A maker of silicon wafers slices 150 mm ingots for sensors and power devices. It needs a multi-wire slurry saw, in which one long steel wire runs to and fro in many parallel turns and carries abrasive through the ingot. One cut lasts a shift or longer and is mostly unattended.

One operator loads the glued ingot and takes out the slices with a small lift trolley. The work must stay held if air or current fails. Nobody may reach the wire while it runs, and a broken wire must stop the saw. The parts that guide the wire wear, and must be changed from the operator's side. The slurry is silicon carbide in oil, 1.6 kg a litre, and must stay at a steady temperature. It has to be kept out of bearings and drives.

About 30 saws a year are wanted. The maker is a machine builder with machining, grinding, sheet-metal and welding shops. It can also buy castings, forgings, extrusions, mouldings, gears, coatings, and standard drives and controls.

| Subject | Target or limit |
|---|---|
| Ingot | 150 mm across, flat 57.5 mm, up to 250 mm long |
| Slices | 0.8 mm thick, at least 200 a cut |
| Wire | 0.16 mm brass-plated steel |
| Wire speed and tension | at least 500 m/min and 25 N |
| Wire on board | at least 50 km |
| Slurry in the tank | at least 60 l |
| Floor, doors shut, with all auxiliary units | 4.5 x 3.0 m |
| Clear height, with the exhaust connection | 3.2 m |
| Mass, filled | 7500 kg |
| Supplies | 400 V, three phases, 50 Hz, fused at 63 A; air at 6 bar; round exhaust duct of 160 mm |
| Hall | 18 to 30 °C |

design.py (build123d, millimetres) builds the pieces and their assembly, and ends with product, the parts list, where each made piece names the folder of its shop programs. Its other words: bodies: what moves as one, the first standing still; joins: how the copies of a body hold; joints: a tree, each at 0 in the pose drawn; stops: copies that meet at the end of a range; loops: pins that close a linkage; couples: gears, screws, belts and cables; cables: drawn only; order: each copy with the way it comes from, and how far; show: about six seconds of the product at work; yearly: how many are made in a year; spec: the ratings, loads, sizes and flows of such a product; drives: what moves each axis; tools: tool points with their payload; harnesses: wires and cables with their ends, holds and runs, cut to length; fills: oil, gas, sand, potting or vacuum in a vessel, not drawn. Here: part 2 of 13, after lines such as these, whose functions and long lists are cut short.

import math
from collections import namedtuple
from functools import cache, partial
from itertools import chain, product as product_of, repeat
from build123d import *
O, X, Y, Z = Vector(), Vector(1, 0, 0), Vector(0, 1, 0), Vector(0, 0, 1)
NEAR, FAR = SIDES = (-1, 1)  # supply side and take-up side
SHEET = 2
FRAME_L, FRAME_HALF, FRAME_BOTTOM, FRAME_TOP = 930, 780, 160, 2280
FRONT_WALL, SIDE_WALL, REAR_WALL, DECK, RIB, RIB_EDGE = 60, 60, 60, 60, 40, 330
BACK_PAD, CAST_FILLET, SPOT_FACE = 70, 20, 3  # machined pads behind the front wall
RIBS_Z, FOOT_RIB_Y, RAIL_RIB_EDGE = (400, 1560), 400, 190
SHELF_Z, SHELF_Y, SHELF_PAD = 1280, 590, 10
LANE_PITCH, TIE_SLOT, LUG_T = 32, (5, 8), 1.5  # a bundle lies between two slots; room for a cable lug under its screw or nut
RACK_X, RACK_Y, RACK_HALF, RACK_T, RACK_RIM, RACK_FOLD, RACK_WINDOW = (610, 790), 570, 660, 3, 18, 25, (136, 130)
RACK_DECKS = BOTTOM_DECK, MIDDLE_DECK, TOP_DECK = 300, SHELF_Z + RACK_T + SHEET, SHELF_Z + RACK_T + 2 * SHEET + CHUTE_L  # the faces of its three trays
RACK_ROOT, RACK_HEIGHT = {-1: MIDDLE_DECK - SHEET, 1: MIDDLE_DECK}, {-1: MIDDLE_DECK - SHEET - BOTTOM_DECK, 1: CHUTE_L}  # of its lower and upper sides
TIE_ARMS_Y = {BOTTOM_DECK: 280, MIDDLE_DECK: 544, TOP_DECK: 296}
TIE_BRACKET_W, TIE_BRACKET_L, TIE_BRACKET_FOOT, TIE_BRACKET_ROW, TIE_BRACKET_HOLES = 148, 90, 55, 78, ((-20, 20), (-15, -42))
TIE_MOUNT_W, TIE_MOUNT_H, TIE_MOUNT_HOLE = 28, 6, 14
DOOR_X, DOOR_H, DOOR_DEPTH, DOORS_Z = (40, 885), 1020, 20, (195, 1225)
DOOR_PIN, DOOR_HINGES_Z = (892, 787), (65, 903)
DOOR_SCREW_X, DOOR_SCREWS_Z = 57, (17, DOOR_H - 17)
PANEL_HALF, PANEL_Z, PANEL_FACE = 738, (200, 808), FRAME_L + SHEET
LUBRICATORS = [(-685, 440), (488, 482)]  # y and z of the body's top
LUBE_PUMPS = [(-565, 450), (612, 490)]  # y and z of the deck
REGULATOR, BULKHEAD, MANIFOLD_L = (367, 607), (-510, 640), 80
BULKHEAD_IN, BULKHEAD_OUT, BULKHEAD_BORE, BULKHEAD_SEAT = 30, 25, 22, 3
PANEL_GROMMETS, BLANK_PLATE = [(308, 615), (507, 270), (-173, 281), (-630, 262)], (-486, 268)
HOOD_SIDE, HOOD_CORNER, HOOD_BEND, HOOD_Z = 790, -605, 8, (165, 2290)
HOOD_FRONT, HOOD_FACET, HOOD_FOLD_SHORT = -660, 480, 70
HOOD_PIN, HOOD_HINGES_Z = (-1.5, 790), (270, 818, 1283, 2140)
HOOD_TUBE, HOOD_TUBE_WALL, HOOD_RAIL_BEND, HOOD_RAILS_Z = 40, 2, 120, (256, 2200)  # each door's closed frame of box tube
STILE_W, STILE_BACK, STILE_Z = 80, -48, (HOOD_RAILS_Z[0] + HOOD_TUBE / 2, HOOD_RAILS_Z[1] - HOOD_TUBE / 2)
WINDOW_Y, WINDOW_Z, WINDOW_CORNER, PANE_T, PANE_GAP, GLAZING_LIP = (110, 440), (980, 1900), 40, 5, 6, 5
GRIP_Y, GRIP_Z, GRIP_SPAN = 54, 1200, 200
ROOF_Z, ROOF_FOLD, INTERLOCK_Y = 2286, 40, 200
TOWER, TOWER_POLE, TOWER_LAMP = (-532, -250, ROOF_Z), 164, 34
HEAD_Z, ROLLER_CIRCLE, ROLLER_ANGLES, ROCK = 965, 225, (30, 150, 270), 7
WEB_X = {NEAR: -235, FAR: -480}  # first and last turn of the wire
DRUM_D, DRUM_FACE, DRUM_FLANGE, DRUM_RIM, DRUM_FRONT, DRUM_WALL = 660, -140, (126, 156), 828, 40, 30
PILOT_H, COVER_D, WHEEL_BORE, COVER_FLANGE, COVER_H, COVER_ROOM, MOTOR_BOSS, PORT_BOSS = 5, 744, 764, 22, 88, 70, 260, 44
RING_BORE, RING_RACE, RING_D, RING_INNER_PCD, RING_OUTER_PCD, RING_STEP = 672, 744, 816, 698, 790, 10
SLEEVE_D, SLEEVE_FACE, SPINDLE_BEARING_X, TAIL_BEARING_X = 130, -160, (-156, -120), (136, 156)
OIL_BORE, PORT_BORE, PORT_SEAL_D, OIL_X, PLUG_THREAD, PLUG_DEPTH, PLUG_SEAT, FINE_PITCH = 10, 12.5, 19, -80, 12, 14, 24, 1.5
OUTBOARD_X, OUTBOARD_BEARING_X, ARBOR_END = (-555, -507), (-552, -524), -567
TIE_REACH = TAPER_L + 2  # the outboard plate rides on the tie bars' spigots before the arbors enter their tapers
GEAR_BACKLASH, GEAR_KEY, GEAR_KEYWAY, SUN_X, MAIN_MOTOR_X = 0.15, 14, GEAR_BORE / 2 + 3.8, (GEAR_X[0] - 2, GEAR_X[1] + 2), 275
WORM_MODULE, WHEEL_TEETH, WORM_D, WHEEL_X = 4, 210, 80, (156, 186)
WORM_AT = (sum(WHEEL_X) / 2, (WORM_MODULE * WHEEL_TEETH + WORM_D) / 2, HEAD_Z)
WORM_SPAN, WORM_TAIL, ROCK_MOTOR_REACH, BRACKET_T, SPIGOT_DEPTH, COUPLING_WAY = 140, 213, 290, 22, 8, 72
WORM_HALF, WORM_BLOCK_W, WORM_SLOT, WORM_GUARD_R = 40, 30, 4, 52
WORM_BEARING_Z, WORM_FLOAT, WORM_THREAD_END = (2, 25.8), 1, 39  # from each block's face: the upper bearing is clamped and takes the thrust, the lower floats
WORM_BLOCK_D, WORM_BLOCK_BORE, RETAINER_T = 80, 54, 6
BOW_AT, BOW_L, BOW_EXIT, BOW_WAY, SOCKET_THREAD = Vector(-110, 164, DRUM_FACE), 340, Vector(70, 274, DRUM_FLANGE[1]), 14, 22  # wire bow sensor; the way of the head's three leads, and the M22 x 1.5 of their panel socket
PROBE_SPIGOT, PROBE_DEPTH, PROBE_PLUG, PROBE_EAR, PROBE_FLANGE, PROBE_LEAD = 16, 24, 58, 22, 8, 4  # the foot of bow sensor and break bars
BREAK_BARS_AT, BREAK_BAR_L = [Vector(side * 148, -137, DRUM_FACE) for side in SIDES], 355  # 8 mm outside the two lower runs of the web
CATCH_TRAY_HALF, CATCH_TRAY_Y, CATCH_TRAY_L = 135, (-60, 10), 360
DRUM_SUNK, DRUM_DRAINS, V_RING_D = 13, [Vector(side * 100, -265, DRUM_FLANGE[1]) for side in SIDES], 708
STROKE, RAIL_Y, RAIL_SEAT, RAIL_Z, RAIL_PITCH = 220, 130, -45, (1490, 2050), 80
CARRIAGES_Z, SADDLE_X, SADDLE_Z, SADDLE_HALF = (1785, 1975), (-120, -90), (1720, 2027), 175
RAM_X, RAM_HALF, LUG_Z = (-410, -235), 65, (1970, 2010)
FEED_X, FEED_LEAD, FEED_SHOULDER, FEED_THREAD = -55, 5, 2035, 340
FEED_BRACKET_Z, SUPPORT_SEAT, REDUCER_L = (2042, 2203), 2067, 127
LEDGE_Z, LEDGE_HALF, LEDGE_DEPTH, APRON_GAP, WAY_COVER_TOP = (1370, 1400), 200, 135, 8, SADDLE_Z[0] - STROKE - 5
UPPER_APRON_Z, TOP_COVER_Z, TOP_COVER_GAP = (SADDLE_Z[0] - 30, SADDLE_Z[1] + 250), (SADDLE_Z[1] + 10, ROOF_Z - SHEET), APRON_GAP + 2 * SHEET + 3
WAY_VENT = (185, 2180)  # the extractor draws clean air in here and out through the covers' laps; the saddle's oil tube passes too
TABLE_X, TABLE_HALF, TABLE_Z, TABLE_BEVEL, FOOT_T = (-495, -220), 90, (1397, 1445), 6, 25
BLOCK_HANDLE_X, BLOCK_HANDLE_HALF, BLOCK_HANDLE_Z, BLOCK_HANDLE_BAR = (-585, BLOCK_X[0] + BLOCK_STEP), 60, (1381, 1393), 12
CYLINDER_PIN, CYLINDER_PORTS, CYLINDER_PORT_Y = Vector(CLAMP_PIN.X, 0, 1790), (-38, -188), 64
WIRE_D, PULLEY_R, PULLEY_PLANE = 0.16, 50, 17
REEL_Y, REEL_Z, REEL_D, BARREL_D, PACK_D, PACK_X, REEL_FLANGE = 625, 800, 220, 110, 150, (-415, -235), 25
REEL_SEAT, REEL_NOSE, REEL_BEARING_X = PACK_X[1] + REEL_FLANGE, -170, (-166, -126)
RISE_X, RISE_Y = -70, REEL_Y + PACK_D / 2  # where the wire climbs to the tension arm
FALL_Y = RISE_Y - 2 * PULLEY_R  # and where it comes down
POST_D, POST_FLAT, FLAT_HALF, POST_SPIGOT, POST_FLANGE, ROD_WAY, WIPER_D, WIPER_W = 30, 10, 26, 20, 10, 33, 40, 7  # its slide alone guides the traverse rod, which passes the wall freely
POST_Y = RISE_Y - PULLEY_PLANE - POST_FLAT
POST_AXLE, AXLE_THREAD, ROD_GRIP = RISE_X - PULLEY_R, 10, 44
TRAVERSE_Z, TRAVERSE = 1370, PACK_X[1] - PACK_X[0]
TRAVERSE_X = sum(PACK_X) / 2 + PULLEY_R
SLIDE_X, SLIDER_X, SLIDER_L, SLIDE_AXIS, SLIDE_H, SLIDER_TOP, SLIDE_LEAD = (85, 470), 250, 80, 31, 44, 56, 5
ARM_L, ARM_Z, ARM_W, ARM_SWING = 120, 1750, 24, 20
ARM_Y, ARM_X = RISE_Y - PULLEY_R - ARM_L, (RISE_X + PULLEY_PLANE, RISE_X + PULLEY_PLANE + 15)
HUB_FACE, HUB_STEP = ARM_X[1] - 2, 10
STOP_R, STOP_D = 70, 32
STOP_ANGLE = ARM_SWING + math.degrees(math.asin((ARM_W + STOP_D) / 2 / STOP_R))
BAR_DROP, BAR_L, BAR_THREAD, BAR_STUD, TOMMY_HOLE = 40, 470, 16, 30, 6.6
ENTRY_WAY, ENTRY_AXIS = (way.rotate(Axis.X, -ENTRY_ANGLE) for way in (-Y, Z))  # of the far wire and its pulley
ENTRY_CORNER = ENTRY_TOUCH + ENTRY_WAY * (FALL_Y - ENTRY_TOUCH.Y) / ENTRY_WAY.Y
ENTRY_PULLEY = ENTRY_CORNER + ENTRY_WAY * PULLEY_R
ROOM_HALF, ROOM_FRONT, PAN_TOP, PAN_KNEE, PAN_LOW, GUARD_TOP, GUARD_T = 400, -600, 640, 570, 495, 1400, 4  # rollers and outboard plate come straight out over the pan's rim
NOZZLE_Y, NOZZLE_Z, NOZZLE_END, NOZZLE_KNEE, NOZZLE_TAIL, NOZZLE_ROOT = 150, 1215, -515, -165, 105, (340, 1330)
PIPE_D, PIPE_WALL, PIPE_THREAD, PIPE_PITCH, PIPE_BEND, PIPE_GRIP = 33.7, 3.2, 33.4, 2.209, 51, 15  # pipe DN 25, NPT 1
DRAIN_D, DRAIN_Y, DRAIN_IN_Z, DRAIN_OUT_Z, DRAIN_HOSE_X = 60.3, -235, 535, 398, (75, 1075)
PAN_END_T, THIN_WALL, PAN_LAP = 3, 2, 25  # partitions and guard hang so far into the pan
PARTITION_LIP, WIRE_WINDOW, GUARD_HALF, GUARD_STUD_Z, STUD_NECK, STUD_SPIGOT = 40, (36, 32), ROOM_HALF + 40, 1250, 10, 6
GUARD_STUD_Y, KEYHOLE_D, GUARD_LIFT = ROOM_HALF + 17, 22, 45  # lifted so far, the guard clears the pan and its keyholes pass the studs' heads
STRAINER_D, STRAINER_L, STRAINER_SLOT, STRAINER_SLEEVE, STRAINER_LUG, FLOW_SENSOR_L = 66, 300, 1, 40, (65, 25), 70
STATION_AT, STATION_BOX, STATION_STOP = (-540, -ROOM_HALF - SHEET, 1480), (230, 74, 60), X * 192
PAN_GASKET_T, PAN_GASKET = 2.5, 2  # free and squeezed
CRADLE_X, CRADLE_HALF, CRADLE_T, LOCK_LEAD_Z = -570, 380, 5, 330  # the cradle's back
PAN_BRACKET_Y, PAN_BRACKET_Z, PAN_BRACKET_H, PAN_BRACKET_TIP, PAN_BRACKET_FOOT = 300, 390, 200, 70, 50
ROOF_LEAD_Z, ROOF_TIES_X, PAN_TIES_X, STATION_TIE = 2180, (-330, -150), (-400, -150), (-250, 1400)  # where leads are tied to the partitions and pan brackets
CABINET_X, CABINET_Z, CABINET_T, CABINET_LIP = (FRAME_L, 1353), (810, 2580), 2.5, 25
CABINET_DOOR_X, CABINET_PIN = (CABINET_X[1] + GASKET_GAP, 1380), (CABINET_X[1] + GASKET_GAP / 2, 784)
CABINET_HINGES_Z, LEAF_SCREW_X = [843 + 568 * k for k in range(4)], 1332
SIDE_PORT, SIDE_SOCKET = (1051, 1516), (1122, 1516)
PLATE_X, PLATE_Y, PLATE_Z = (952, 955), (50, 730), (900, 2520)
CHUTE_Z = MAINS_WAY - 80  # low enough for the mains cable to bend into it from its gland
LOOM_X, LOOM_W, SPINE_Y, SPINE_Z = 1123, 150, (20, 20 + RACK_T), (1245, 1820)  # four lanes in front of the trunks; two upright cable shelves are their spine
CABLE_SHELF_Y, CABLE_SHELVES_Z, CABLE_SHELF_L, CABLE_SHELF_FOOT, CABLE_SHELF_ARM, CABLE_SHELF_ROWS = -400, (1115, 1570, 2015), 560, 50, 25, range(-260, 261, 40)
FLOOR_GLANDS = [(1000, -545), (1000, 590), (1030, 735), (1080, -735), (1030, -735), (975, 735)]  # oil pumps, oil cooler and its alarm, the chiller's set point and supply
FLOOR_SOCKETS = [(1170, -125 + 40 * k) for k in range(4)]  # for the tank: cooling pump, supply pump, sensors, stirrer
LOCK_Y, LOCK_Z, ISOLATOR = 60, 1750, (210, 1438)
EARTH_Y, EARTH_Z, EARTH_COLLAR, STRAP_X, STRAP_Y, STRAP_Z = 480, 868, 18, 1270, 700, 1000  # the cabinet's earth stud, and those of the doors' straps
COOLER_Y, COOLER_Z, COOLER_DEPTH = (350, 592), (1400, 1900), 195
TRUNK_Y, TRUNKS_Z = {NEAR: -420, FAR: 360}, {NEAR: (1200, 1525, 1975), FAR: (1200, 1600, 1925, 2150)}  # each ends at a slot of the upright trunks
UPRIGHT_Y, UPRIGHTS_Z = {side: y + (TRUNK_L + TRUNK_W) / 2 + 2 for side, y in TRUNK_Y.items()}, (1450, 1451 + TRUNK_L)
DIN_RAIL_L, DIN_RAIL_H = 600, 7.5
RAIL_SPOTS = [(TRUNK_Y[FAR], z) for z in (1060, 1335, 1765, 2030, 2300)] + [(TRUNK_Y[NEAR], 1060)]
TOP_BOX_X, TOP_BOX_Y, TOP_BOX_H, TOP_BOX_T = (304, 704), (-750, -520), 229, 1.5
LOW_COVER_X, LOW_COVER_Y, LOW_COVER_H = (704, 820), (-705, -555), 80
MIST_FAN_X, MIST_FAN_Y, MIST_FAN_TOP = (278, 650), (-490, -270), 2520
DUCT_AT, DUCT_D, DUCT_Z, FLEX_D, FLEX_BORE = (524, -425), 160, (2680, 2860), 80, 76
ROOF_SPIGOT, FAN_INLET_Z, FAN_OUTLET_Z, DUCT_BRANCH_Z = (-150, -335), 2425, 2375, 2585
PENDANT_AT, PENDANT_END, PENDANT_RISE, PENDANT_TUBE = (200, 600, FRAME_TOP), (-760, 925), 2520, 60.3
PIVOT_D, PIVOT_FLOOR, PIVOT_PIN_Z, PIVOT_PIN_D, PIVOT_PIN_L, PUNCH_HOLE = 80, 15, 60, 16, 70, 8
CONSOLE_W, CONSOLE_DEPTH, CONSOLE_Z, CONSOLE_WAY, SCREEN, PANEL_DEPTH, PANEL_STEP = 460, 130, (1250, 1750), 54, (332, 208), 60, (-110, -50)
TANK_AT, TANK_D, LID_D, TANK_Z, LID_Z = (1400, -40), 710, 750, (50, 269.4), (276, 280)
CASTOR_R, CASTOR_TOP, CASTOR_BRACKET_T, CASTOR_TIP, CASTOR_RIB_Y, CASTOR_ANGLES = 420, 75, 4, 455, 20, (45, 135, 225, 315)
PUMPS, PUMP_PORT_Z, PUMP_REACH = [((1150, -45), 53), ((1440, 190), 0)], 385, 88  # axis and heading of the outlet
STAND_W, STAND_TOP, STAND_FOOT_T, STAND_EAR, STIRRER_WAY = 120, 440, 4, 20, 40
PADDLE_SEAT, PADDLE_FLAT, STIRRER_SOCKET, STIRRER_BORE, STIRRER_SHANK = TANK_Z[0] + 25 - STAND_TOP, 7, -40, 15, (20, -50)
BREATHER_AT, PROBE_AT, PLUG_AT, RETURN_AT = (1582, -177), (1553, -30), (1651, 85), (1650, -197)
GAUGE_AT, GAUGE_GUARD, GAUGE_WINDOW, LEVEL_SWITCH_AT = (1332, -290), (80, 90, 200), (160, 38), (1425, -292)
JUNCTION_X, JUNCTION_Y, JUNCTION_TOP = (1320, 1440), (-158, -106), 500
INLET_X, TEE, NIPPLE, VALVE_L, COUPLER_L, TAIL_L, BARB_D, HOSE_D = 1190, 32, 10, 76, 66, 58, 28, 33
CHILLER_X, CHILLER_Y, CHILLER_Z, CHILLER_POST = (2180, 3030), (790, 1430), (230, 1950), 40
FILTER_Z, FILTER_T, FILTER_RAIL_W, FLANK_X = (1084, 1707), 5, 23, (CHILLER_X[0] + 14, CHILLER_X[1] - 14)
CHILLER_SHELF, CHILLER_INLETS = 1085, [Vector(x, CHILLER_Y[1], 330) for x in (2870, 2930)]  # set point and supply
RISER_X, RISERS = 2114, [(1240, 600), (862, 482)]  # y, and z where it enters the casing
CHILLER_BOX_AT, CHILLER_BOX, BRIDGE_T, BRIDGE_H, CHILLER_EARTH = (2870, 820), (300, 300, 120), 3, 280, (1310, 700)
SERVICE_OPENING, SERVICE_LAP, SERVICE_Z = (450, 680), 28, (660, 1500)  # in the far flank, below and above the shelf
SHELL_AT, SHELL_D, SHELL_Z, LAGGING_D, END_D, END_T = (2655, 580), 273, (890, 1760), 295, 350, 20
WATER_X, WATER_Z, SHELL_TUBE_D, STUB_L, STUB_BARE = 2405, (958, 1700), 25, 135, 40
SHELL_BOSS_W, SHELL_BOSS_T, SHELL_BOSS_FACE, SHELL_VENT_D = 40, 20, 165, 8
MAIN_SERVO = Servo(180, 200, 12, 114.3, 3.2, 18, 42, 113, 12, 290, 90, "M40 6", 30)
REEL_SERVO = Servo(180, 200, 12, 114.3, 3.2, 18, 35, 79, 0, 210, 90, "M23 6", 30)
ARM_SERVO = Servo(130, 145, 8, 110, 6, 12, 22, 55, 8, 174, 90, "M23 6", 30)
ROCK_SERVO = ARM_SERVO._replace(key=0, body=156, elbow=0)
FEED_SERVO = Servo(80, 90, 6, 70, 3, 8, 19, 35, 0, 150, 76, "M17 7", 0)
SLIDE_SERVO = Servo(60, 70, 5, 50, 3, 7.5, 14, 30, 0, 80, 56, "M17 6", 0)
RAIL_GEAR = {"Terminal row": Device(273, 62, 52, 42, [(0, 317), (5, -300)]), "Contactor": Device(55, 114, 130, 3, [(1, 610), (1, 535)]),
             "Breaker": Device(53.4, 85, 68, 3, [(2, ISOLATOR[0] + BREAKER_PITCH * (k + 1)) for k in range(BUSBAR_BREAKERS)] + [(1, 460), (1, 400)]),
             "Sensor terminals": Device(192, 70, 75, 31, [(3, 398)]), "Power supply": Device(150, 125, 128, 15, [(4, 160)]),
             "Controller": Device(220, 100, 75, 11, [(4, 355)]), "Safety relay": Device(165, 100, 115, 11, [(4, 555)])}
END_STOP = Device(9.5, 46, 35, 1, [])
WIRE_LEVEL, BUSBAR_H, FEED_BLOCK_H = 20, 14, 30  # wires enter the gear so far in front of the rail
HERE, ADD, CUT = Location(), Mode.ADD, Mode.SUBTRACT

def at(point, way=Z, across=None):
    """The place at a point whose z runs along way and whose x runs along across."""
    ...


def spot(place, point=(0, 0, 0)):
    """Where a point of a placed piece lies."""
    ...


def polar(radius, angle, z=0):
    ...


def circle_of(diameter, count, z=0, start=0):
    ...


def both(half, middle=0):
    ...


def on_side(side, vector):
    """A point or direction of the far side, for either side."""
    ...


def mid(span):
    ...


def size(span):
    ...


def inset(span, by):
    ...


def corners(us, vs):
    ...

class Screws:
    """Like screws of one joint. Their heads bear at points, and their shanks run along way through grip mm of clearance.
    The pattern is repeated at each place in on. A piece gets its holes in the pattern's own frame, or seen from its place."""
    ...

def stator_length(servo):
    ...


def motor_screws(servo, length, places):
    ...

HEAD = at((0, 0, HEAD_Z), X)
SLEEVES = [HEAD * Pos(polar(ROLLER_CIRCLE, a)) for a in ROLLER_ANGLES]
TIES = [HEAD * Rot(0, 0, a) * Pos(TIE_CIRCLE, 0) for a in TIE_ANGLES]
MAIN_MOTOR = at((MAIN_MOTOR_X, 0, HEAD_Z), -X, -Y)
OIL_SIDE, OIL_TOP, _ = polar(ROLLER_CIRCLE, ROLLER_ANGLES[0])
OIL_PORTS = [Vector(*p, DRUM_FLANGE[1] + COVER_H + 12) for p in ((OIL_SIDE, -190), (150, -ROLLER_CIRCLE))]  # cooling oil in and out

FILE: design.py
# Four plugged drillings lead the cooling oil through the three jackets in turn: mouth and end of each
OIL_WAYS = [(Vector(*mouth, OIL_X), Vector(*end, OIL_X)) for mouth, end in (
    ((OIL_SIDE, 240), (OIL_SIDE, OIL_PORTS[0].Y - 8)), ((290, OIL_TOP), (-OIL_SIDE, OIL_TOP)),
    ((-OIL_SIDE, 240), (-OIL_SIDE, -ROLLER_CIRCLE - 8)), ((210, -ROLLER_CIRCLE), (-OIL_SIDE - 8, -ROLLER_CIRCLE)))]
COVER_DRAIN, COVER_EYE = Vector(0, -335, OIL_PORTS[0].Z), Vector(0, 285, DRUM_FLANGE[1] + 50)
OIL_PLUGS = [HEAD * at(mouth, mouth - end) for mouth, end in OIL_WAYS] + [HEAD * Pos(COVER_DRAIN)]
PORT_SEATS = [Vector(p.X, p.Y, DRUM_FLANGE[1]) for p in OIL_PORTS]
OIL_NIPPLES = [HEAD * Pos(p) for p in OIL_PORTS]
PROBES = [HEAD * at(p, -Z, -X * p.X) for p in (BOW_AT, *BREAK_BARS_AT)]  # their ears point to the middle
HEAD_SOCKET = HEAD * Pos(BOW_EXIT + Z * COVER_FLANGE)
WORM = Pos(WORM_AT)
WORM_DRIVE = WORM * Rot(180, 0, 0)  # tail and motor are on top, where the worm's oil cannot reach them
WORM_ENDS = [WORM_DRIVE * at(Z * end * WORM_SPAN, Z * end) for end in (-1, 1)]
WORM_BEARINGS = [WORM_ENDS[0], WORM_ENDS[1] * Pos(0, 0, -WORM_FLOAT)]
ROCK_MOTOR = WORM_DRIVE * Pos(0, 0, -ROCK_MOTOR_REACH) * Rot(0, 0, -90)
MIST_NOZZLE = WORM * at((WORM_GUARD_R + SHEET / 2, -25, 0), X)
HEAD_SENSOR = HEAD * Pos(RING_OUTER_PCD / 2, 0, WHEEL_X[1] + 14)  # a screw head of the worm wheel stands before it when the head is level
HEAD_SENSOR_NUTS = [HEAD * at((RING_OUTER_PCD / 2, 0, WORM_AT[0] + WORM_GUARD_R + side * SHEET / 2), Z * side) for side in SIDES]

RAILS = [at((RAIL_SEAT, side * RAIL_Y, mid(RAIL_Z)), -X, Z) for side in SIDES]
CARRIAGES = [at((RAIL_SEAT, side * RAIL_Y, z), -X, Z) for side in SIDES for z in CARRIAGES_Z]
FEED_SCREW, FEED_NUT, REDUCER = (Pos(FEED_X, 0, z) for z in (FEED_SHOULDER, LUG_Z[0], FEED_BRACKET_Z[1]))
FEED_MOTOR = REDUCER * at(Z * REDUCER_L, -Z, Y)
FEED_SENSORS = [at((-12, 25, z), X) for z in inset((LUG_Z[0] - STROKE, LUG_Z[1]), 2)]  # the saddle's lug reaches them 2 mm before the buffers
FEED_STOP = Pos(-100, 60, LEDGE_Z[1])
SADDLE_EYE, OIL_DISTRIBUTOR = Vector(-175, 0, SADDLE_Z[1]), at((SADDLE_X[1], 80, mid(CARRIAGES_Z)), X, Z)
OIL_OUTLETS = [Vector(12 * k, 0, 26) for k in range(-2, 3)]
BUFFER_H = 15
FEED_BUFFERS = [Pos(-100, 60, SADDLE_Z[0] - STROKE - BUFFER_H), at((-102, 45, FEED_BRACKET_Z[0]), -Z)]

REELS = [at((0, side * REEL_Y, REEL_Z), X) for side in SIDES]
REEL_MOTORS = [at((BACK_PAD, side * REEL_Y, REEL_Z), -X, -Y) for side in SIDES]
SLIDES = [Pos(0, side * POST_Y, SHELF_Z) for side in SIDES]
SLIDE_MOTORS = [place * at((SLIDE_X[1], 0, SLIDE_AXIS), -X, -Y) for place in SLIDES]
RODS = [at((0, side * POST_Y, TRAVERSE_Z), X, Y * side) for side in SIDES]
POSTS = [at((0, side * POST_Y, z), X, Y * side * flat) for z, flat in ((TRAVERSE_Z + 2 * PULLEY_R, 1), (ENTRY_CORNER.Z + PULLEY_R, -1)) for side in SIDES]
BARS = [at(on_side(side, ENTRY_PULLEY - ENTRY_AXIS * (PULLEY_PLANE + BAR_DROP)), X) for side in SIDES]
HUBS = [at((0, side * ARM_Y, ARM_Z), X) for side in SIDES]
ARMS = [at((0, side * ARM_Y, ARM_Z), X, Y * side) for side in SIDES]
ARM_STOPS = [arm * Pos(polar(STOP_R, a)) for arm in ARMS for a in both(STOP_ANGLE)]
ARM_MOTORS = [at((BACK_PAD, side * ARM_Y, ARM_Z), -X, -Y) for side in SIDES]
PULLEY_KINDS = ("traverse", "turn", "arm", "sensor", "entry")
PULLEYS = {(kind, side): at(Vector(centre) - way * PULLEY_PLANE, way, across) for side in SIDES for kind, (centre, way, across) in zip(PULLEY_KINDS, (
    ((TRAVERSE_X, side * RISE_Y, TRAVERSE_Z), Y * side, X),
    ((POST_AXLE, side * RISE_Y, TRAVERSE_Z + 2 * PULLEY_R), Y * side, X),
    ((RISE_X, side * (RISE_Y - PULLEY_R), ARM_Z), -X, Y),
    ((POST_AXLE, side * FALL_Y, ENTRY_CORNER.Z + PULLEY_R), -Y * side, X),
    (on_side(side, ENTRY_PULLEY) + X * (WEB_X[side] + PULLEY_R), on_side(side, ENTRY_AXIS), X * side)))}
NOZZLE_ROOTS = [at((0, side * NOZZLE_ROOT[0], NOZZLE_ROOT[1]), X) for side in SIDES]
GUARD_STUDS = [at((ROOM_FRONT, side * GUARD_STUD_Y, GUARD_STUD_Z), -X) for side in SIDES]
DRAIN, STATION = at((0, DRAIN_Y, DRAIN_IN_Z), X), at(STATION_AT, -X, -Y)
CABLE_HOLES = [(130, 0, FRAME_TOP), (LOW_COVER_X[1] - 36, mid(LOW_COVER_Y) + 6, FRAME_TOP), (MIST_FAN_X[1] + 66, -340, FRAME_TOP)]  # feed motor, resistors, mist fan
HOSE_HOLES = [Vector(560, y, FRAME_BOTTOM) for y in (450, 390)]
LEAD_WAYS = {(deck, side): (side * y, z) for deck, y, z in zip(RACK_DECKS, (PAN_BRACKET_Y - 35, 560, 280), (LOCK_LEAD_Z, 1290, ROOF_LEAD_Z)) for side in SIDES}  # through the front wall, one to each arm of the rack
CLAMP_TUBE_WAY = (350, ROOF_LEAD_Z)
LEAD_BUSHES = [at((0, *p), -X) for p in (*LEAD_WAYS.values(), CLAMP_TUBE_WAY)]
DECK_BUSHES = [*[Pos(p) for p in CABLE_HOLES], *[Pos(p + Z * DECK) for p in HOSE_HOLES], at(Vector(PENDANT_AT) - Z * DECK, -Z)]
CABLE_TRAYS = [Pos(mid(RACK_X), 0, z) for z in RACK_DECKS]
RACK_SIDES = {end: [at((mid(RACK_X), side * RACK_Y, z), Y * side, -X * end * side) for side in SIDES] for end, z in RACK_ROOT.items()}
MAINS_CHUTE = at((BACK_PAD, 0, CHUTE_Z), -Z, Y)
TIE_ARMS = {(deck, side): Pos(0, side * TIE_ARMS_Y[deck], deck) for deck, side in LEAD_WAYS}
TIE_BRACKETS = {"power": at((RACK_X[1], LANE_PITCH / 2, MIDDLE_DECK), X), "signals": at((RACK_X[1], LANE_PITCH / 2, TOP_DECK), X),
                "head": at((MAIN_MOTOR_X + stator_length(MAIN_SERVO), LANE_PITCH / 2, HEAD_Z + MAIN_SERVO.square / 2 + MAIN_SERVO.elbow - 7), X),
                "saddle": at((RAM_X[0] + 12 + TIE_BRACKET_HOLES[1][1], RAM_HALF, CYLINDER_PIN.Z + mid(CYLINDER_PORTS) - LANE_PITCH / 2), Y, -Z)}
# Screwed tie mounts: for the tension sensors' leads, and for the saddle's oil tube; the last goes with the saddle
WALL_MOUNTS = [*[at((0, *p), -X, -Z) for p in ((-567, 1150), (567, 1150), (WAY_VENT[0], 2080), (WAY_VENT[0], 1860))], at((mid(SADDLE_X), SADDLE_HALF, 1960), Y, -Z)]

TURNED_OVER = {NEAR: HERE, FAR: Rot(180, 0, 0)}  # a near hinge serves the far side upside down
HOOD_HINGES = [Pos(0, 0, z) * TURNED_OVER[side] for side in SIDES for z in HOOD_HINGES_Z]
CABINET_HINGES = [Pos(0, 0, z) * TURNED_OVER[side] for side in SIDES for z in CABINET_HINGES_Z]

CABINET_SIDES = [Pos(0, 0, mid(CABINET_Z)) * TURNED_OVER[side] * Pos(0, 0, -mid(CABINET_Z)) for side in SIDES]
DOOR_HINGES = [Pos(0, 0, door + z) for door in DOORS_Z for z in DOOR_HINGES_Z]
DOOR_SPACERS = [at((DOOR_SCREW_X, side * FRAME_HALF, door + z), Y * side) for side in SIDES for door in DOORS_Z for z in DOOR_SCREWS_Z]
DOOR_GASKETS = [at((mid(DOOR_X), side * FRAME_HALF, z + DOOR_H / 2), Y * side) for side in SIDES for z in DOORS_Z]
PANES = [at((HOOD_FRONT + SHEET / 2, side * mid(WINDOW_Y), mid(WINDOW_Z)), X) for side in SIDES]
WORK_LIGHT = at((ROOM_FRONT + 60, 0, ROOF_Z - SHEET), -Z, Y)
GRIPS = [at((HOOD_FRONT, side * GRIP_Y, GRIP_Z), -X, Z) for side in SIDES]
INTERLOCKS = [Pos(HOOD_FRONT + SHEET + HOOD_TUBE + 1, side * INTERLOCK_Y, z + HOOD_TUBE / 2) for z in HOOD_RAILS_Z[::-1] for side in SIDES]  # under the roof, and under the pan's cradle
STILES = [place for side in SIDES for place in (Pos(HOOD_FRONT + SHEET, side * GRIP_Y), at((STILE_BACK - STILE_W / 2, side * (HOOD_SIDE - SHEET), 0), Z, -Y * side))]  # behind the grip, and at the hinges
PAN_BRACKETS = [Pos(0, side * PAN_BRACKET_Y, PAN_BRACKET_Z) * TURNED_OVER[side] for side in SIDES]
PENDANT = at(PENDANT_AT, Z, Vector(*PENDANT_END, FRAME_TOP) - Vector(PENDANT_AT))
PIVOT_PIN = PENDANT * at((1.2 - PENDANT_TUBE / 2, 0, PIVOT_PIN_Z), X)  # through both walls of the arm
CONSOLE = at((PENDANT_END[0] - CONSOLE_DEPTH / 2, PENDANT_END[1], mid(CONSOLE_Z)), -X, -Y)
CONSOLE_TOP = Pos(*PENDANT_END, CONSOLE_Z[1])
SCREEN_AT, STOP_AT, BUTTONS_AT = (0, 65), (160, -175), [(-160 + 70 * k, -175) for k in range(4)]
CONSOLE_BUTTONS = [CONSOLE * Pos(*p) for p in (STOP_AT, *BUTTONS_AT)]
PENDANT_PATH = [Vector(PENDANT_AT) + Z * 15, Vector(*PENDANT_AT[:2], PENDANT_RISE), Vector(*PENDANT_END, PENDANT_RISE), Vector(*PENDANT_END, CONSOLE_Z[1])]
Bent = namedtuple("Bent", "points d wall radius")
PENDANT_ARM = Bent(PENDANT_PATH, PENDANT_TUBE, 4, 100)
DUCT_CLIPS = [Pos(*ROOF_SPIGOT, ROOF_Z + 3), at((MIST_FAN_X[0] - 3, ROOF_SPIGOT[1], FAN_INLET_Z), -X), *[at((MIST_FAN_X[1] + 3, DUCT_AT[1], z), X) for z in (FAN_OUTLET_Z, DUCT_BRANCH_Z)]]
RESISTORS = [Pos(mid(TOP_BOX_X), y, FRAME_TOP) for y in (-646, -574)]


def on_plate(y, z, height=0):
    return at((PLATE_X[1] + height, y, z), X)


def on_rail(name):
    return [on_plate(y, RAIL_SPOTS[rail][1], DIN_RAIL_H) for rail, y in RAIL_GEAR[name].spots]


def on_panel(y, z):
    return at((PANEL_FACE, y, z), X)


def on_lid(point, turn=0):
    return Pos(*point, LID_Z[1]) * Rot(0, 0, turn)


DIN_RAILS = [on_plate(*p) for p in RAIL_SPOTS]
BUSBAR = on_plate(ISOLATOR[0], RAIL_SPOTS[2][1] - RAIL_GEAR["Breaker"].h / 2, DIN_RAIL_H + WIRE_LEVEL)
LEVEL_TRUNKS = [(side, z) for side in SIDES for z in TRUNKS_Z[side]]
TRUNKS = [on_plate(TRUNK_Y[side], z) for side, z in LEVEL_TRUNKS] + [on_plate(UPRIGHT_Y[side], z) * Rot(0, 0, 90) for side in SIDES for z in UPRIGHTS_Z]
CABLE_SHELVES = [on_plate(CABLE_SHELF_Y, z) for z in CABLE_SHELVES_Z] + [on_plate(SPINE_Y[1], z) * Rot(0, 0, -90) for z in SPINE_Z]
CABLE_GLANDS, TANK_SOCKETS = ([at((*p, CABINET_Z[0]), -Z) for p in points] for points in (FLOOR_GLANDS, FLOOR_SOCKETS))
CABLE_GLANDS += [at(p, Y) for p in CHILLER_INLETS]
PANEL_SOCKETS = [*TANK_SOCKETS, HEAD_SOCKET]
LOCKS = [at((CABINET_DOOR_X[1], side * LOCK_Y, LOCK_Z), X, -Y * side) for side in SIDES]
CABINET_GASKETS = [at((CABINET_X[1], side * FRAME_HALF / 2, mid(CABINET_Z)), X) for side in SIDES]
EARTH_STUDS = [*[at((CABINET_DOOR_X[1] - SHEET, side * STRAP_Y, STRAP_Z), -X) for side in SIDES], at((FRAME_L + CABINET_T, EARTH_Y, EARTH_Z), X),
               *[at((STRAP_X, side * (FRAME_HALF - CABINET_T), STRAP_Z), -Y * side) for side in SIDES], at((CHILLER_BOX_AT[0], *CHILLER_EARTH), X)]
RAIL_ENDS = [[end(y + side * (device.w + END_STOP.w) / 2 for device in RAIL_GEAR.values() for own, y in device.spots if own == rail) for end, side in zip((min, max), SIDES)] for rail in range(len(DIN_RAILS))]
END_STOPS = [on_plate(y + side / 2, z, DIN_RAIL_H) for ys, (_, z) in zip(RAIL_ENDS, RAIL_SPOTS) for y, side in zip(ys, SIDES)]
ISOLATOR_HANDLE = at((CABINET_DOOR_X[1], *ISOLATOR), X)
PANEL_COOLER = at((CABINET_DOOR_X[1], mid(COOLER_Y), COOLER_Z[0]), X)
COOLER_FEET = [at((u, 0, z), -Y) for u in both(95) for z in (22, 144)]
CLAMP_VALVE = at((BACK_PAD, 400, 2080), X)
GAUGE_PORTS = [Vector(8, -28, 88), Vector(-48, -20, 115), Vector(0, 0, 56)]  # on lubricator, oil pump and regulator
GAUGES = [on_panel(*p) * Pos(port) for port, units in zip(GAUGE_PORTS, (LUBRICATORS, LUBE_PUMPS, [REGULATOR])) for p in units]
AIR_PORT, MIST_OUTLET = Vector(5.5, 0), Vector(22, -27)
AIR_MANIFOLD, AIR_OUTLETS = on_panel(*REGULATOR) * at(AIR_PORT, -Z), [Vector(26, 0, 22 + 18 * k) for k in range(3)]
SOCKET = at((SIDE_SOCKET[0], -FRAME_HALF, SIDE_SOCKET[1]), -Y)

TANK = Pos(*TANK_AT)
CASTORS = [TANK * Rot(0, 0, a) for a in CASTOR_ANGLES]
HANDLE_LEG = [polar(TANK_D / 2, 35, 215), polar(TANK_D / 2 + 26, 35, 215)]  # stands square on the shell
HANDLE_HALF = [*HANDLE_LEG, Vector(392, HANDLE_LEG[1].Y, HANDLE_LEG[1].Z)]
TANK_HANDLE = Bent([*HANDLE_HALF, *[(x, -y, z) for x, y, z in HANDLE_HALF[::-1]]], 12, 0, 18)
LID_HANDLE = Bent([(x, y, 5) for x, y in corners((338, 412), both(63))], 10, 0, 15)
HATCH_HANDLE = Bent([(0, y, z) for z, y in corners((0, 24), both(29))], 6, 0, 9)
TANK_INLET = Bent([(DRAIN_HOSE_X[1] - 45, DRAIN_Y, DRAIN_OUT_Z), (INLET_X, DRAIN_Y, DRAIN_OUT_Z), (INLET_X, DRAIN_Y, LID_Z[0] - 60)], DRAIN_D, 4, 90)
CASTOR_AXLE = at((CASTOR_R - 18, 0, SHEET + 25), Y)
PADDLE, LEVEL_SWITCH = TANK * Pos(0, 0, STAND_TOP + PADDLE_SEAT), on_lid(LEVEL_SWITCH_AT, 57)
PUMP_SEATS = [on_lid(*pump) for pump in PUMPS]
PUMP_PORT = at((PUMP_REACH, 0, PUMP_PORT_Z - LID_Z[1]), X)
STIRRER = TANK * Pos(0, 0, STAND_TOP)
JUNCTION_TOPS = [Vector(JUNCTION_X[0] + 15 + 15 * k, mid(JUNCTION_Y) + 6, JUNCTION_TOP) for k in range(7)]
JUNCTION_GLANDS = [Vector(JUNCTION_X[1] + 18, mid(JUNCTION_Y) + 6, z) for z in (320, 375)]
JUNCTION_EARTH = at((JUNCTION_X[0], mid(JUNCTION_Y) + 6, LID_Z[1] + 45), -X)
# Pipe fittings stand on the face that they are screwed against, and run along their z.
LOW_TEE = spot(PUMP_SEATS[1] * PUMP_PORT) + X * (NIPPLE + TEE)
BYPASS_AT = (LOW_TEE.X, LOW_TEE.Y)
TOP_TEE = LOW_TEE + Z * (2 * TEE + COUPLER_L + NIPPLE)
COOLING_WAY, RETURN_WAY = X.rotate(Axis.Y, 30).rotate(Axis.Z, 12), X.rotate(Axis.Y, 30).rotate(Axis.Z, 11)
COOLING_KNEE, RETURN_KNEE = Vector(1845, 90, PUMP_PORT_Z), Vector(*RETURN_AT, 345) + polar(195, 11)
COOLING_PIPE = [spot(PUMP_SEATS[0] * PUMP_PORT, -Z * PIPE_GRIP), spot(PUMP_SEATS[0] * PUMP_PORT, Z * 76), COOLING_KNEE, COOLING_KNEE + COOLING_WAY * 55]
RETURN_PIPE = [Vector(*RETURN_AT, 200), Vector(*RETURN_AT, RETURN_KNEE.Z), RETURN_KNEE, RETURN_KNEE + RETURN_WAY * 55]
COUPLERS = [at(LOW_TEE + Z * (TEE + COUPLER_L), -Z), at(COOLING_PIPE[-1] - COOLING_WAY * PIPE_GRIP, COOLING_WAY, Y), at(RETURN_PIPE[-1] - RETURN_WAY * PIPE_GRIP, RETURN_WAY, Y)]
VALVES = [*[at(TOP_TEE + Y * side * (TEE + NIPPLE), Y * side, Z) for side in SIDES], *[coupler * Pos(0, 0, COUPLER_L) for coupler in COUPLERS[1:]]]
VALVE_BALLS = [valve * Pos(0, 0, VALVE_L / 2) * Rot(turn, 0, 0) for valve, turn in zip(VALVES, (0, 90, 180, 180))]  # the emptying valve is shut
NIPPLES = [PUMP_SEATS[1] * PUMP_PORT, at(TOP_TEE - Z * TEE, -Z), *[at(TOP_TEE + Y * side * TEE, Y * side) for side in SIDES]]
SHELL_ENDS = [at((*SHELL_AT, SHELL_Z[0]), -Z), at((*SHELL_AT, SHELL_Z[1]))]
SHELL_STUB = [Z * (2 * END_T - 6), Z * 190, Z * 190 + Z.rotate(Axis.Y, -30) * STUB_L]
STUB_MOUTHS = [SHELL_ENDS[0], SHELL_ENDS[1] * Rot(0, 0, 110)]
STUB_ENDS = [mouth * at(SHELL_STUB[2], SHELL_STUB[2] - SHELL_STUB[1], Y) for mouth in STUB_MOUTHS]
FLOW_SENSOR = at(spot(on_panel(*BULKHEAD), Z * (PIPE_GRIP - BULKHEAD_IN)), -X, -Y)
NOZZLE_TEE = at(spot(FLOW_SENSOR, Z * (FLOW_SENSOR_L + TEE)), Z, X)
TAILS = [*[valve * Pos(0, 0, VALVE_L) for valve in VALVES], on_panel(*BULKHEAD) * Pos(0, 0, BULKHEAD_OUT), *[NOZZLE_TEE * at(way * TEE, way) for way in (Z, -Z)]]
NOZZLE_TAILS = [root * Pos(0, 0, NOZZLE_TAIL) for root in NOZZLE_ROOTS]
# Where a slurry hose ends, by what it is pushed over
HOSE_ENDS = {**{f"Hose tail-{k + 1}": TAILS[k] * Pos(0, 0, 14) for k in (0, 2, 3, 4, 5, 6)},
             **{f"Nozzle tail-{k}": place * Pos(0, 0, 14) for k, place in enumerate(NOZZLE_TAILS, 1)},
             **{f"Exchanger stub-{k}": place * Pos(0, 0, -STUB_BARE) for k, place in enumerate(STUB_ENDS, 1)}}
SHELL_BRACKETS, SHELL_WEBS = ([at((SHELL_AT[0], CHILLER_Y[0], z), -Y) for z in inset(SHELL_Z, by)] for by in (END_T, -END_T / 2))
PIPE_PLATES = [*[Pos(RISER_X, y, CHILLER_Z[0]) for y, _ in RISERS], *[at((WATER_X, CHILLER_Y[0], z), -Y) for z in WATER_Z]]
RISER_COLLARS = [at((FLANK_X[0] + SHEET, y, z), X, Z) for y, z in RISERS]
POSTS_X, POSTS_Y = inset(CHILLER_X, 3 + CHILLER_POST / 2), inset(CHILLER_Y, 3 + CHILLER_POST / 2)
FLANK_Y = inset(POSTS_Y, CHILLER_POST / 2)
CHILLER_POSTS = [at((x, y, 0), Z, X * (mid(POSTS_X) - x)) for x, y in corners(POSTS_X, POSTS_Y)]
FILTER_RAILS = [at((FLANK_X[0] - FILTER_T, mid(CHILLER_Y), z), -X) for z in inset(FILTER_Z, FILTER_RAIL_W / 2)]
SHELL_TUBES = [O, *circle_of(95, 6), *circle_of(190, 12)]  # 1.1 m2 for 2.5 kW at 15 K
SHELL_VENTS_Z = inset(SHELL_Z, SHELL_BOSS_T / 2)
SHELL_BOSSES = [at((*SHELL_AT, z), -Y) for z in SHELL_VENTS_Z]
CONDENSER = Pos(2450, mid(CHILLER_Y), CHILLER_SHELF) * Rot(0, 0, -90)
WATER_PUMP, EVAPORATOR = Pos(2500, RISERS[0][0], CHILLER_Z[0]), Pos(2800, 1050, CHILLER_Z[0])
CHILLER_CONTROL = at((CHILLER_BOX_AT[0], mid(CHILLER_Y), CHILLER_BOX_AT[1]), X)
SERVICE_COVERS = [at((FLANK_X[1], mid(CHILLER_Y), z), X) for z in SERVICE_Z]
# Self-adhesive tie mounts, and what each sticks to; the cable runs along its x
TIE_MOUNTS = {"cooler": ("Far cabinet door-1", at((CABINET_DOOR_X[1] - SHEET, STRAP_Y - 30, 1440), -X, Y)),
              "hinge": ("Cabinet shell-1", at((STRAP_X - 30, FRAME_HALF - CABINET_T, 1180), -Y, X)),
              "wall": ("Cabinet shell-1", at((1130, FRAME_HALF - CABINET_T, 1040), -Y, Z)),
              "console": ("Touch panel-1", CONSOLE * at((0, 150, -PANEL_DEPTH), -Z, Y)),
              "rib": ("Frame-1", at((RIB_EDGE, -110, RIBS_Z[0]), X, Z)),
              "earth": ("Cabinet floor-1", at((PLATE_X[1] + DIN_RAIL_H + WIRE_LEVEL, 450, CABINET_Z[0] + CABINET_T), Z, Y)),
              "stirrer": ("Cabinet floor-1", at((1150, 200, CABINET_Z[0] + CABINET_T), Z, Y)),
              "sump": ("Sump lid-1", Pos(2780, 1200, CHILLER_Z[0])),
              **{name: ("Switch box bridge-1", at((CHILLER_BOX_AT[0] - BRIDGE_T, 1160, z), -X, Z)) for name, z in zip(("bridge foot", "bridge top"), both(110, CHILLER_BOX_AT[1]))}}


# ---------------------------------------------------------------- Screwed joints

# Screws in pieces that turn or swing are set with medium thread locker, and pipe threads with sealant.
RING_SCREWS = Screws("Screw", 12, 80, circle_of(RING_INNER_PCD, 12, DRUM_FLANGE[0] - RING_STEP), -Z, 46, [HEAD])
DRUM_SCREWS = Screws("Screw", 12, 40, circle_of(RING_OUTER_PCD, 6, DRUM_FLANGE[1] - DRUM_SUNK, 30), -Z, size(DRUM_FLANGE) - DRUM_SUNK, [HEAD])
WHEEL_SCREWS = Screws("Screw", 12, 80, circle_of(RING_OUTER_PCD, 6, WHEEL_X[1]), -Z, 60, [HEAD])  # a worn wheel is moved on by one hole, 35 teeth
CATCH_TRAY_SCREWS = Screws("Screw", 10, 25, [(u, CATCH_TRAY_Y[1] - 18, DRUM_FACE - SHEET) for u in both(CATCH_TRAY_HALF - 25)], Z, SHEET, [HEAD])
PROBE_SCREWS = Screws("Screw", 6, 20, [(PROBE_EAR, 0, PROBE_FLANGE)], -Z, PROBE_FLANGE, PROBES)
SLEEVE_SCREWS = Screws("Screw", 10, 40, circle_of(155, 4, SLEEVE_FACE, 45), Z, 20, SLEEVES)
SPINDLE_CAP_SCREWS = Screws("Screw", 6, 20, circle_of(113, 4, SLEEVE_FACE - 9, 45), Z, 9, SLEEVES)
TIE_SCREWS = Screws("Screw", 10, 40, circle_of(96, 4, DRUM_FACE - 20, 45), Z, 20, TIES)
OUTBOARD_SCREWS = Screws("Screw", 20, 45, [(0, 0, OUTBOARD_X[0])], Z, size(OUTBOARD_X) - TIE_REACH, TIES)
OUTBOARD_CAP_SCREWS = Screws("Screw", 6, 20, circle_of(100, 3, OUTBOARD_X[0] - 10), Z, 10, SLEEVES)
COVER_SCREWS = Screws("Screw", 10, 40, [polar(355, a + 60 + k, DRUM_FLANGE[1] + 20) for a in ROLLER_ANGLES for k in (-34, 0, 34)], -Z, 20, [HEAD])
MAIN_MOTOR_SCREWS = motor_screws(MAIN_SERVO, 40, [MAIN_MOTOR])
SUN_SCREW = Screws("Set screw", 8, 10, [(0, -MAIN_SERVO.shaft / 2 - 10, 211)], Y, -10, [HEAD])
WORM_BLOCK_SCREWS = Screws("Screw", 10, 40, [(BACK_PAD - WORM_SLOT + 25 - WORM_AT[0], y, WORM_BLOCK_W / 2) for y in both(55)], -X, 25, WORM_ENDS)
WORM_GUARD_SCREWS = Screws("Button screw", 5, 10, [(BACK_PAD + SHEET - WORM_AT[0], WORM_GUARD_R + 13, z) for z in both(90)], -X, SHEET, [WORM])
RETAINER_SCREWS = Screws("Screw", 4, 16, circle_of(71, 3, -RETAINER_T, 60), Z, RETAINER_T, WORM_ENDS[:1])
ROCK_BRACKET_SCREWS = Screws("Screw", 10, 40, [(BACK_PAD + 20 - WORM_AT[0], y, z) for y in both(50) for z in (-245, -210)], -X, 20, [WORM_DRIVE])
ROCK_MOTOR_SCREWS = motor_screws(ROCK_SERVO, 30, [ROCK_MOTOR])

RAIL_SCREWS = Screws("Screw", 8, 30, [(RAIL_PITCH * k, 0, 14) for k in range(-3, 4)], -Z, 14, RAILS)
CARRIAGE_SCREWS = Screws("Screw", 8, 30, [(x, y, 67) for x, y in corners(both(20), both(20))], -Z, 22, CARRIAGES)
DISTRIBUTOR_SCREWS = Screws("Screw", 5, 25, [(u, 0, 16) for u in both(36)], -Z, 16, [OIL_DISTRIBUTOR])
FEED_NUT_SCREWS = Screws("Screw", 8, 30, [polar(32.5, a, -12) for a in (45, 90, 135, 225, 270, 315)], Z, 12, [FEED_NUT])
FEED_BRACKET_SCREWS = Screws("Screw", 12, 80, [(-58, y, z) for y in both(83) for z in inset(FEED_BRACKET_Z, 30)], X, 58)
SUPPORT_SCREWS = Screws("Screw", 8, 30, circle_of(80, 4, 49, 45), -Z, 17, [FEED_SCREW])
REDUCER_SCREWS = Screws("Screw", 6, 20, circle_of(100, 4, 8, 45), -Z, 8, [REDUCER])
FEED_MOTOR_SCREWS = motor_screws(FEED_SERVO, 20, [FEED_MOTOR])
WAY_COVER_SCREWS = {side: Screws("Button screw", 5, 10, [(x, side * (LEDGE_HALF + SHEET), mid(LEDGE_Z)) for x in (-30, -110)], -Y * side, SHEET) for side in SIDES}
APRON_SCREWS = Screws("Button screw", 5, 10, [(-LEDGE_DEPTH - APRON_GAP - SHEET, y, SADDLE_Z[0] + 7.5) for y in (*both(185), *both(90))], X, SHEET)
UPPER_APRON_SCREWS = Screws("Button screw", 5, 10, [(-LEDGE_DEPTH - 27, y, SADDLE_Z[1] + SHEET) for y in both(40)], -Z, SHEET)

TOP_COVER_SCREWS = Screws("Screw", 6, 16, [(-SHEET, y, ROOF_Z - 90) for y in both(LEDGE_HALF + TOP_COVER_GAP + 19)], X, SHEET)
TABLE_SCREWS = Screws("Screw", 10, 40, [(x, y, TABLE_Z[1] + FOOT_T) for x in inset(RAM_X, 15) for y in both(78)], -Z, FOOT_T)
BLOCK_STOP_SCREWS = Screws("Screw", 8, 30, [(TABLE_X[1] + 12, y, mid(TABLE_Z)) for y in both(60)], -X, 12)
BLOCK_HANDLE_SCREWS = Screws("Screw", 6, 20, [(BLOCK_HANDLE_X[1] - BLOCK_HANDLE_BAR, y, mid(BLOCK_HANDLE_Z)) for y in both(23)], X, BLOCK_HANDLE_BAR)
CLAMP_BRACKET_SCREWS = Screws("Screw", 8, 30, [(x, y, TABLE_Z[1] + 12) for x in (-458, -440) for y in both(10)], -Z, 12)

REEL_HOUSING_SCREWS = Screws("Screw", 12, 40, circle_of(160, 4, -20), Z, 20, REELS)
REEL_CAP_SCREWS = Screws("Screw", 6, 16, circle_of(110, 3, REEL_NOSE - 5, 90), Z, 5, REELS)
REEL_MOTOR_SCREWS = motor_screws(REEL_SERVO, 40, REEL_MOTORS)
SLIDE_SCREWS = Screws("Screw", 6, 16, [(x, y, 5) for x in both(125, SLIDER_X) for y in both(22)], -Z, 5, SLIDES)
SLIDE_MOTOR_SCREWS = motor_screws(SLIDE_SERVO, 25, SLIDE_MOTORS)
ROD_BLOCK_SCREWS = Screws("Screw", 6, 20, [(x, y, SLIDER_TOP + 10) for x in both(31, SLIDER_X) for y in both(20)], -Z, 10, SLIDES)
ROD_SCREWS = Screws("Set screw", 8, 10, [(SLIDER_X, 0, TRAVERSE_Z - SHELF_Z + POST_D / 2 + 10)], -Z, -2, SLIDES)
POST_SCREWS = Screws("Screw", 6, 20, circle_of(48, 3, -POST_FLANGE, 60), Z, POST_FLANGE, POSTS)
BAR_CLAMP_SCREWS = Screws("Set screw", 8, 10, [(0, POST_D / 2 + 10, -BAR_DROP)], -Y, -2, [PULLEYS["entry", side] for side in SIDES])
ARM_MOTOR_SCREWS = motor_screws(ARM_SERVO, 30, ARM_MOTORS)
HUB_SCREWS = Screws("Set screw", 8, 10, [(0, -ARM_SERVO.shaft / 2 - 10, 40)], Y, -5, HUBS)
ARM_SCREWS = Screws("Screw", 5, 25, circle_of(40, 4, ARM_X[0], 45), Z, HUB_FACE - ARM_X[0], ARMS)
RACK_HOLES = corners(both(50), both(RACK_HALF - 25))
RACK_SCREWS = Screws("Screw", 6, 20, [(*p, RACK_T) for p in RACK_HOLES], -Z, 2 * RACK_T + SHEET, CABLE_TRAYS[1:2])
OUTER_TRAY_SCREWS = {end: Screws("Screw", 6, 10, [(*p, z) for p in RACK_HOLES], -Z * end, SHEET, [CABLE_TRAYS[1 + end]]) for end, z in zip(SIDES, (-SHEET, 0))}
TRAY_BRACKET_SCREWS, MOVING_BRACKET_SCREWS = (Screws("Button screw", 4, 10, [(u, v, SHEET) for u in TIE_BRACKET_HOLES[0]], -Z, SHEET, [TIE_BRACKETS[name] for name in names])
                                              for v, names in zip(TIE_BRACKET_HOLES[1], (("power", "signals"), ("head", "saddle"))))
MOUNT_SCREWS = Screws("Button screw", 5, 10, [(TIE_MOUNT_HOLE, 0, 2)], -Z, 2, WALL_MOUNTS)

NOZZLE_SCREWS = Screws("Screw", 6, 20, circle_of(62, 3, -8, 90), Z, 8, NOZZLE_ROOTS)
PAN_SCREWS = Screws("Screw", 6, 16, [(-PAN_END_T - PAN_GASKET, y, z) for half, z in ((370, 620), (220, 620), (75, 594)) for y in both(half)], X, PAN_END_T + PAN_GASKET)
PAN_BRACKET_SCREWS = Screws("Screw", 10, 25, [(-CRADLE_T, 20 - PAN_BRACKET_FOOT, z) for z in both(PAN_BRACKET_H / 2 - 25)], X, CRADLE_T, PAN_BRACKETS)
STRAINER_SCREW = Screws("Screw", 6, 16, [(-PAN_SCREWS.grip - SHEET, DRAIN_Y + STRAINER_LUG[0], DRAIN_IN_Z + STRAINER_LUG[1])], X, PAN_SCREWS.grip + SHEET)
PARTITION_SCREWS = Screws("Screw", 6, 16, [(-SHEET, y, z) for y in both(ROOM_HALF + 18) for z in (760, 1480, 2200)], X, SHEET)
STATION_SCREWS = Screws("Button screw", 5, 10, [(-SHEET, v, -STATION_BOX[2] / 2) for v in both(22)], X, SHEET, [STATION])
ROOF_PROP_SCREWS = Screws("Button screw", 4, 10, [(ROOM_FRONT + 40, y, ROOF_Z) for y in both(ROOM_HALF + 20)], -Z, SHEET)
ROOF_SCREWS = Screws("Screw", 6, 16, [(-SHEET, y, ROOF_Z - 25) for y in (*both(700), *both(320))], X, SHEET)
DRIP_TRAY_SCREWS = Screws("Screw", 6, 16, [(-SHEET, y, HOOD_Z[0] + 40) for y in (-690, -230, 230, 690)], X, SHEET)
HOOD_FRAME_SCREWS = Screws("Screw", 6, 16, [(-3, -755, z) for z in both(20)], X, 3, HOOD_HINGES)
HOOD_DOOR_SCREWS = Screws("Button screw", 4, 6, [(-32, -HOOD_SIDE, z) for z in both(20)], Y, SHEET, HOOD_HINGES)
LIGHT_SCREWS = Screws("Button screw", 5, 10, [(u, 0, -SHEET) for u in both(120)], Z, SHEET, [WORK_LIGHT])
GRIP_SCREWS = Screws("Screw", 6, 16, [(u, 0, -SHEET - HOOD_TUBE_WALL) for u in both(GRIP_SPAN / 2)], Z, SHEET + HOOD_TUBE_WALL, GRIPS)
INTERLOCK_H = ROOF_Z - SHEET - spot(INTERLOCKS[0]).Z
INTERLOCK_SCREWS = Screws("Button screw", 5, 10, [(15, y, INTERLOCK_H + SHEET) for y in both(30)], -Z, SHEET, INTERLOCKS[:2])
LOWER_LOCK_SCREWS = Screws("Button screw", 5, 10, [spot(p, Z * (CRADLE_T - SHEET)) for p in INTERLOCK_SCREWS.own], -Z, CRADLE_T, INTERLOCKS[2:])
ACTUATOR_SCREWS = Screws("Screw", 6, 60, [(-14, y, -HOOD_TUBE) for y in both(30)], Z, HOOD_TUBE, INTERLOCKS)
TOWER_SCREWS = Screws("Button screw", 4, 10, circle_of(54, 3, 6), -Z, 6, [Pos(TOWER)])
DOOR_HINGE_SCREWS = {side: Screws("Button screw", 5, 10, [(911, side * (FRAME_HALF + 3), z) for z in (-10, -25, -40)], -Y * side, 3, DOOR_HINGES) for side in SIDES}
DOOR_SCREWS = Screws("Button screw", 8, 30, [(0, 0, DOOR_DEPTH)], -Z, DOOR_DEPTH, DOOR_SPACERS)
REAR_PANEL_SCREWS = Screws("Button screw", 8, 16, [(PANEL_FACE, y, z) for y, z in [(-427, 218), (279, 218), *corners(both(720), (218, 785))]], -X, SHEET)
LUBRICATOR_SCREWS = Screws("Button screw", 5, 10, [(0, v, -SHEET) for v in (-12, -42)], Z, SHEET, [on_panel(*p) for p in LUBRICATORS])
LUBE_PUMP_SCREWS = Screws("Button screw", 5, 10, [(u, -15, -SHEET) for u in both(60)], Z, SHEET, [on_panel(*p) for p in LUBE_PUMPS])
REGULATOR_SCREWS = Screws("Button screw", 5, 10, [(0, v, -SHEET) for v in both(19)], Z, SHEET, [on_panel(*REGULATOR)])
BULKHEAD_SCREWS = Screws("Button screw", 5, 10, circle_of(66, 3, -SHEET, 90), Z, SHEET, [on_panel(*BULKHEAD)])
BLANK_SCREWS = Screws("Button screw", 4, 6, [(0, v, SHEET) for v in both(21)], -Z, SHEET, [on_panel(*BLANK_PLATE)])
CLAMP_VALVE_SCREWS = Screws("Screw", 5, 25, [(u, 0, 15) for u in both(20)], -Z, 15, [CLAMP_VALVE])

CABINET_SCREWS = Screws("Screw", 10, 25, [(FRAME_L + CABINET_T, y, z) for y in both(742) for z in (980, 1610, 2240)], -X, CABINET_T)
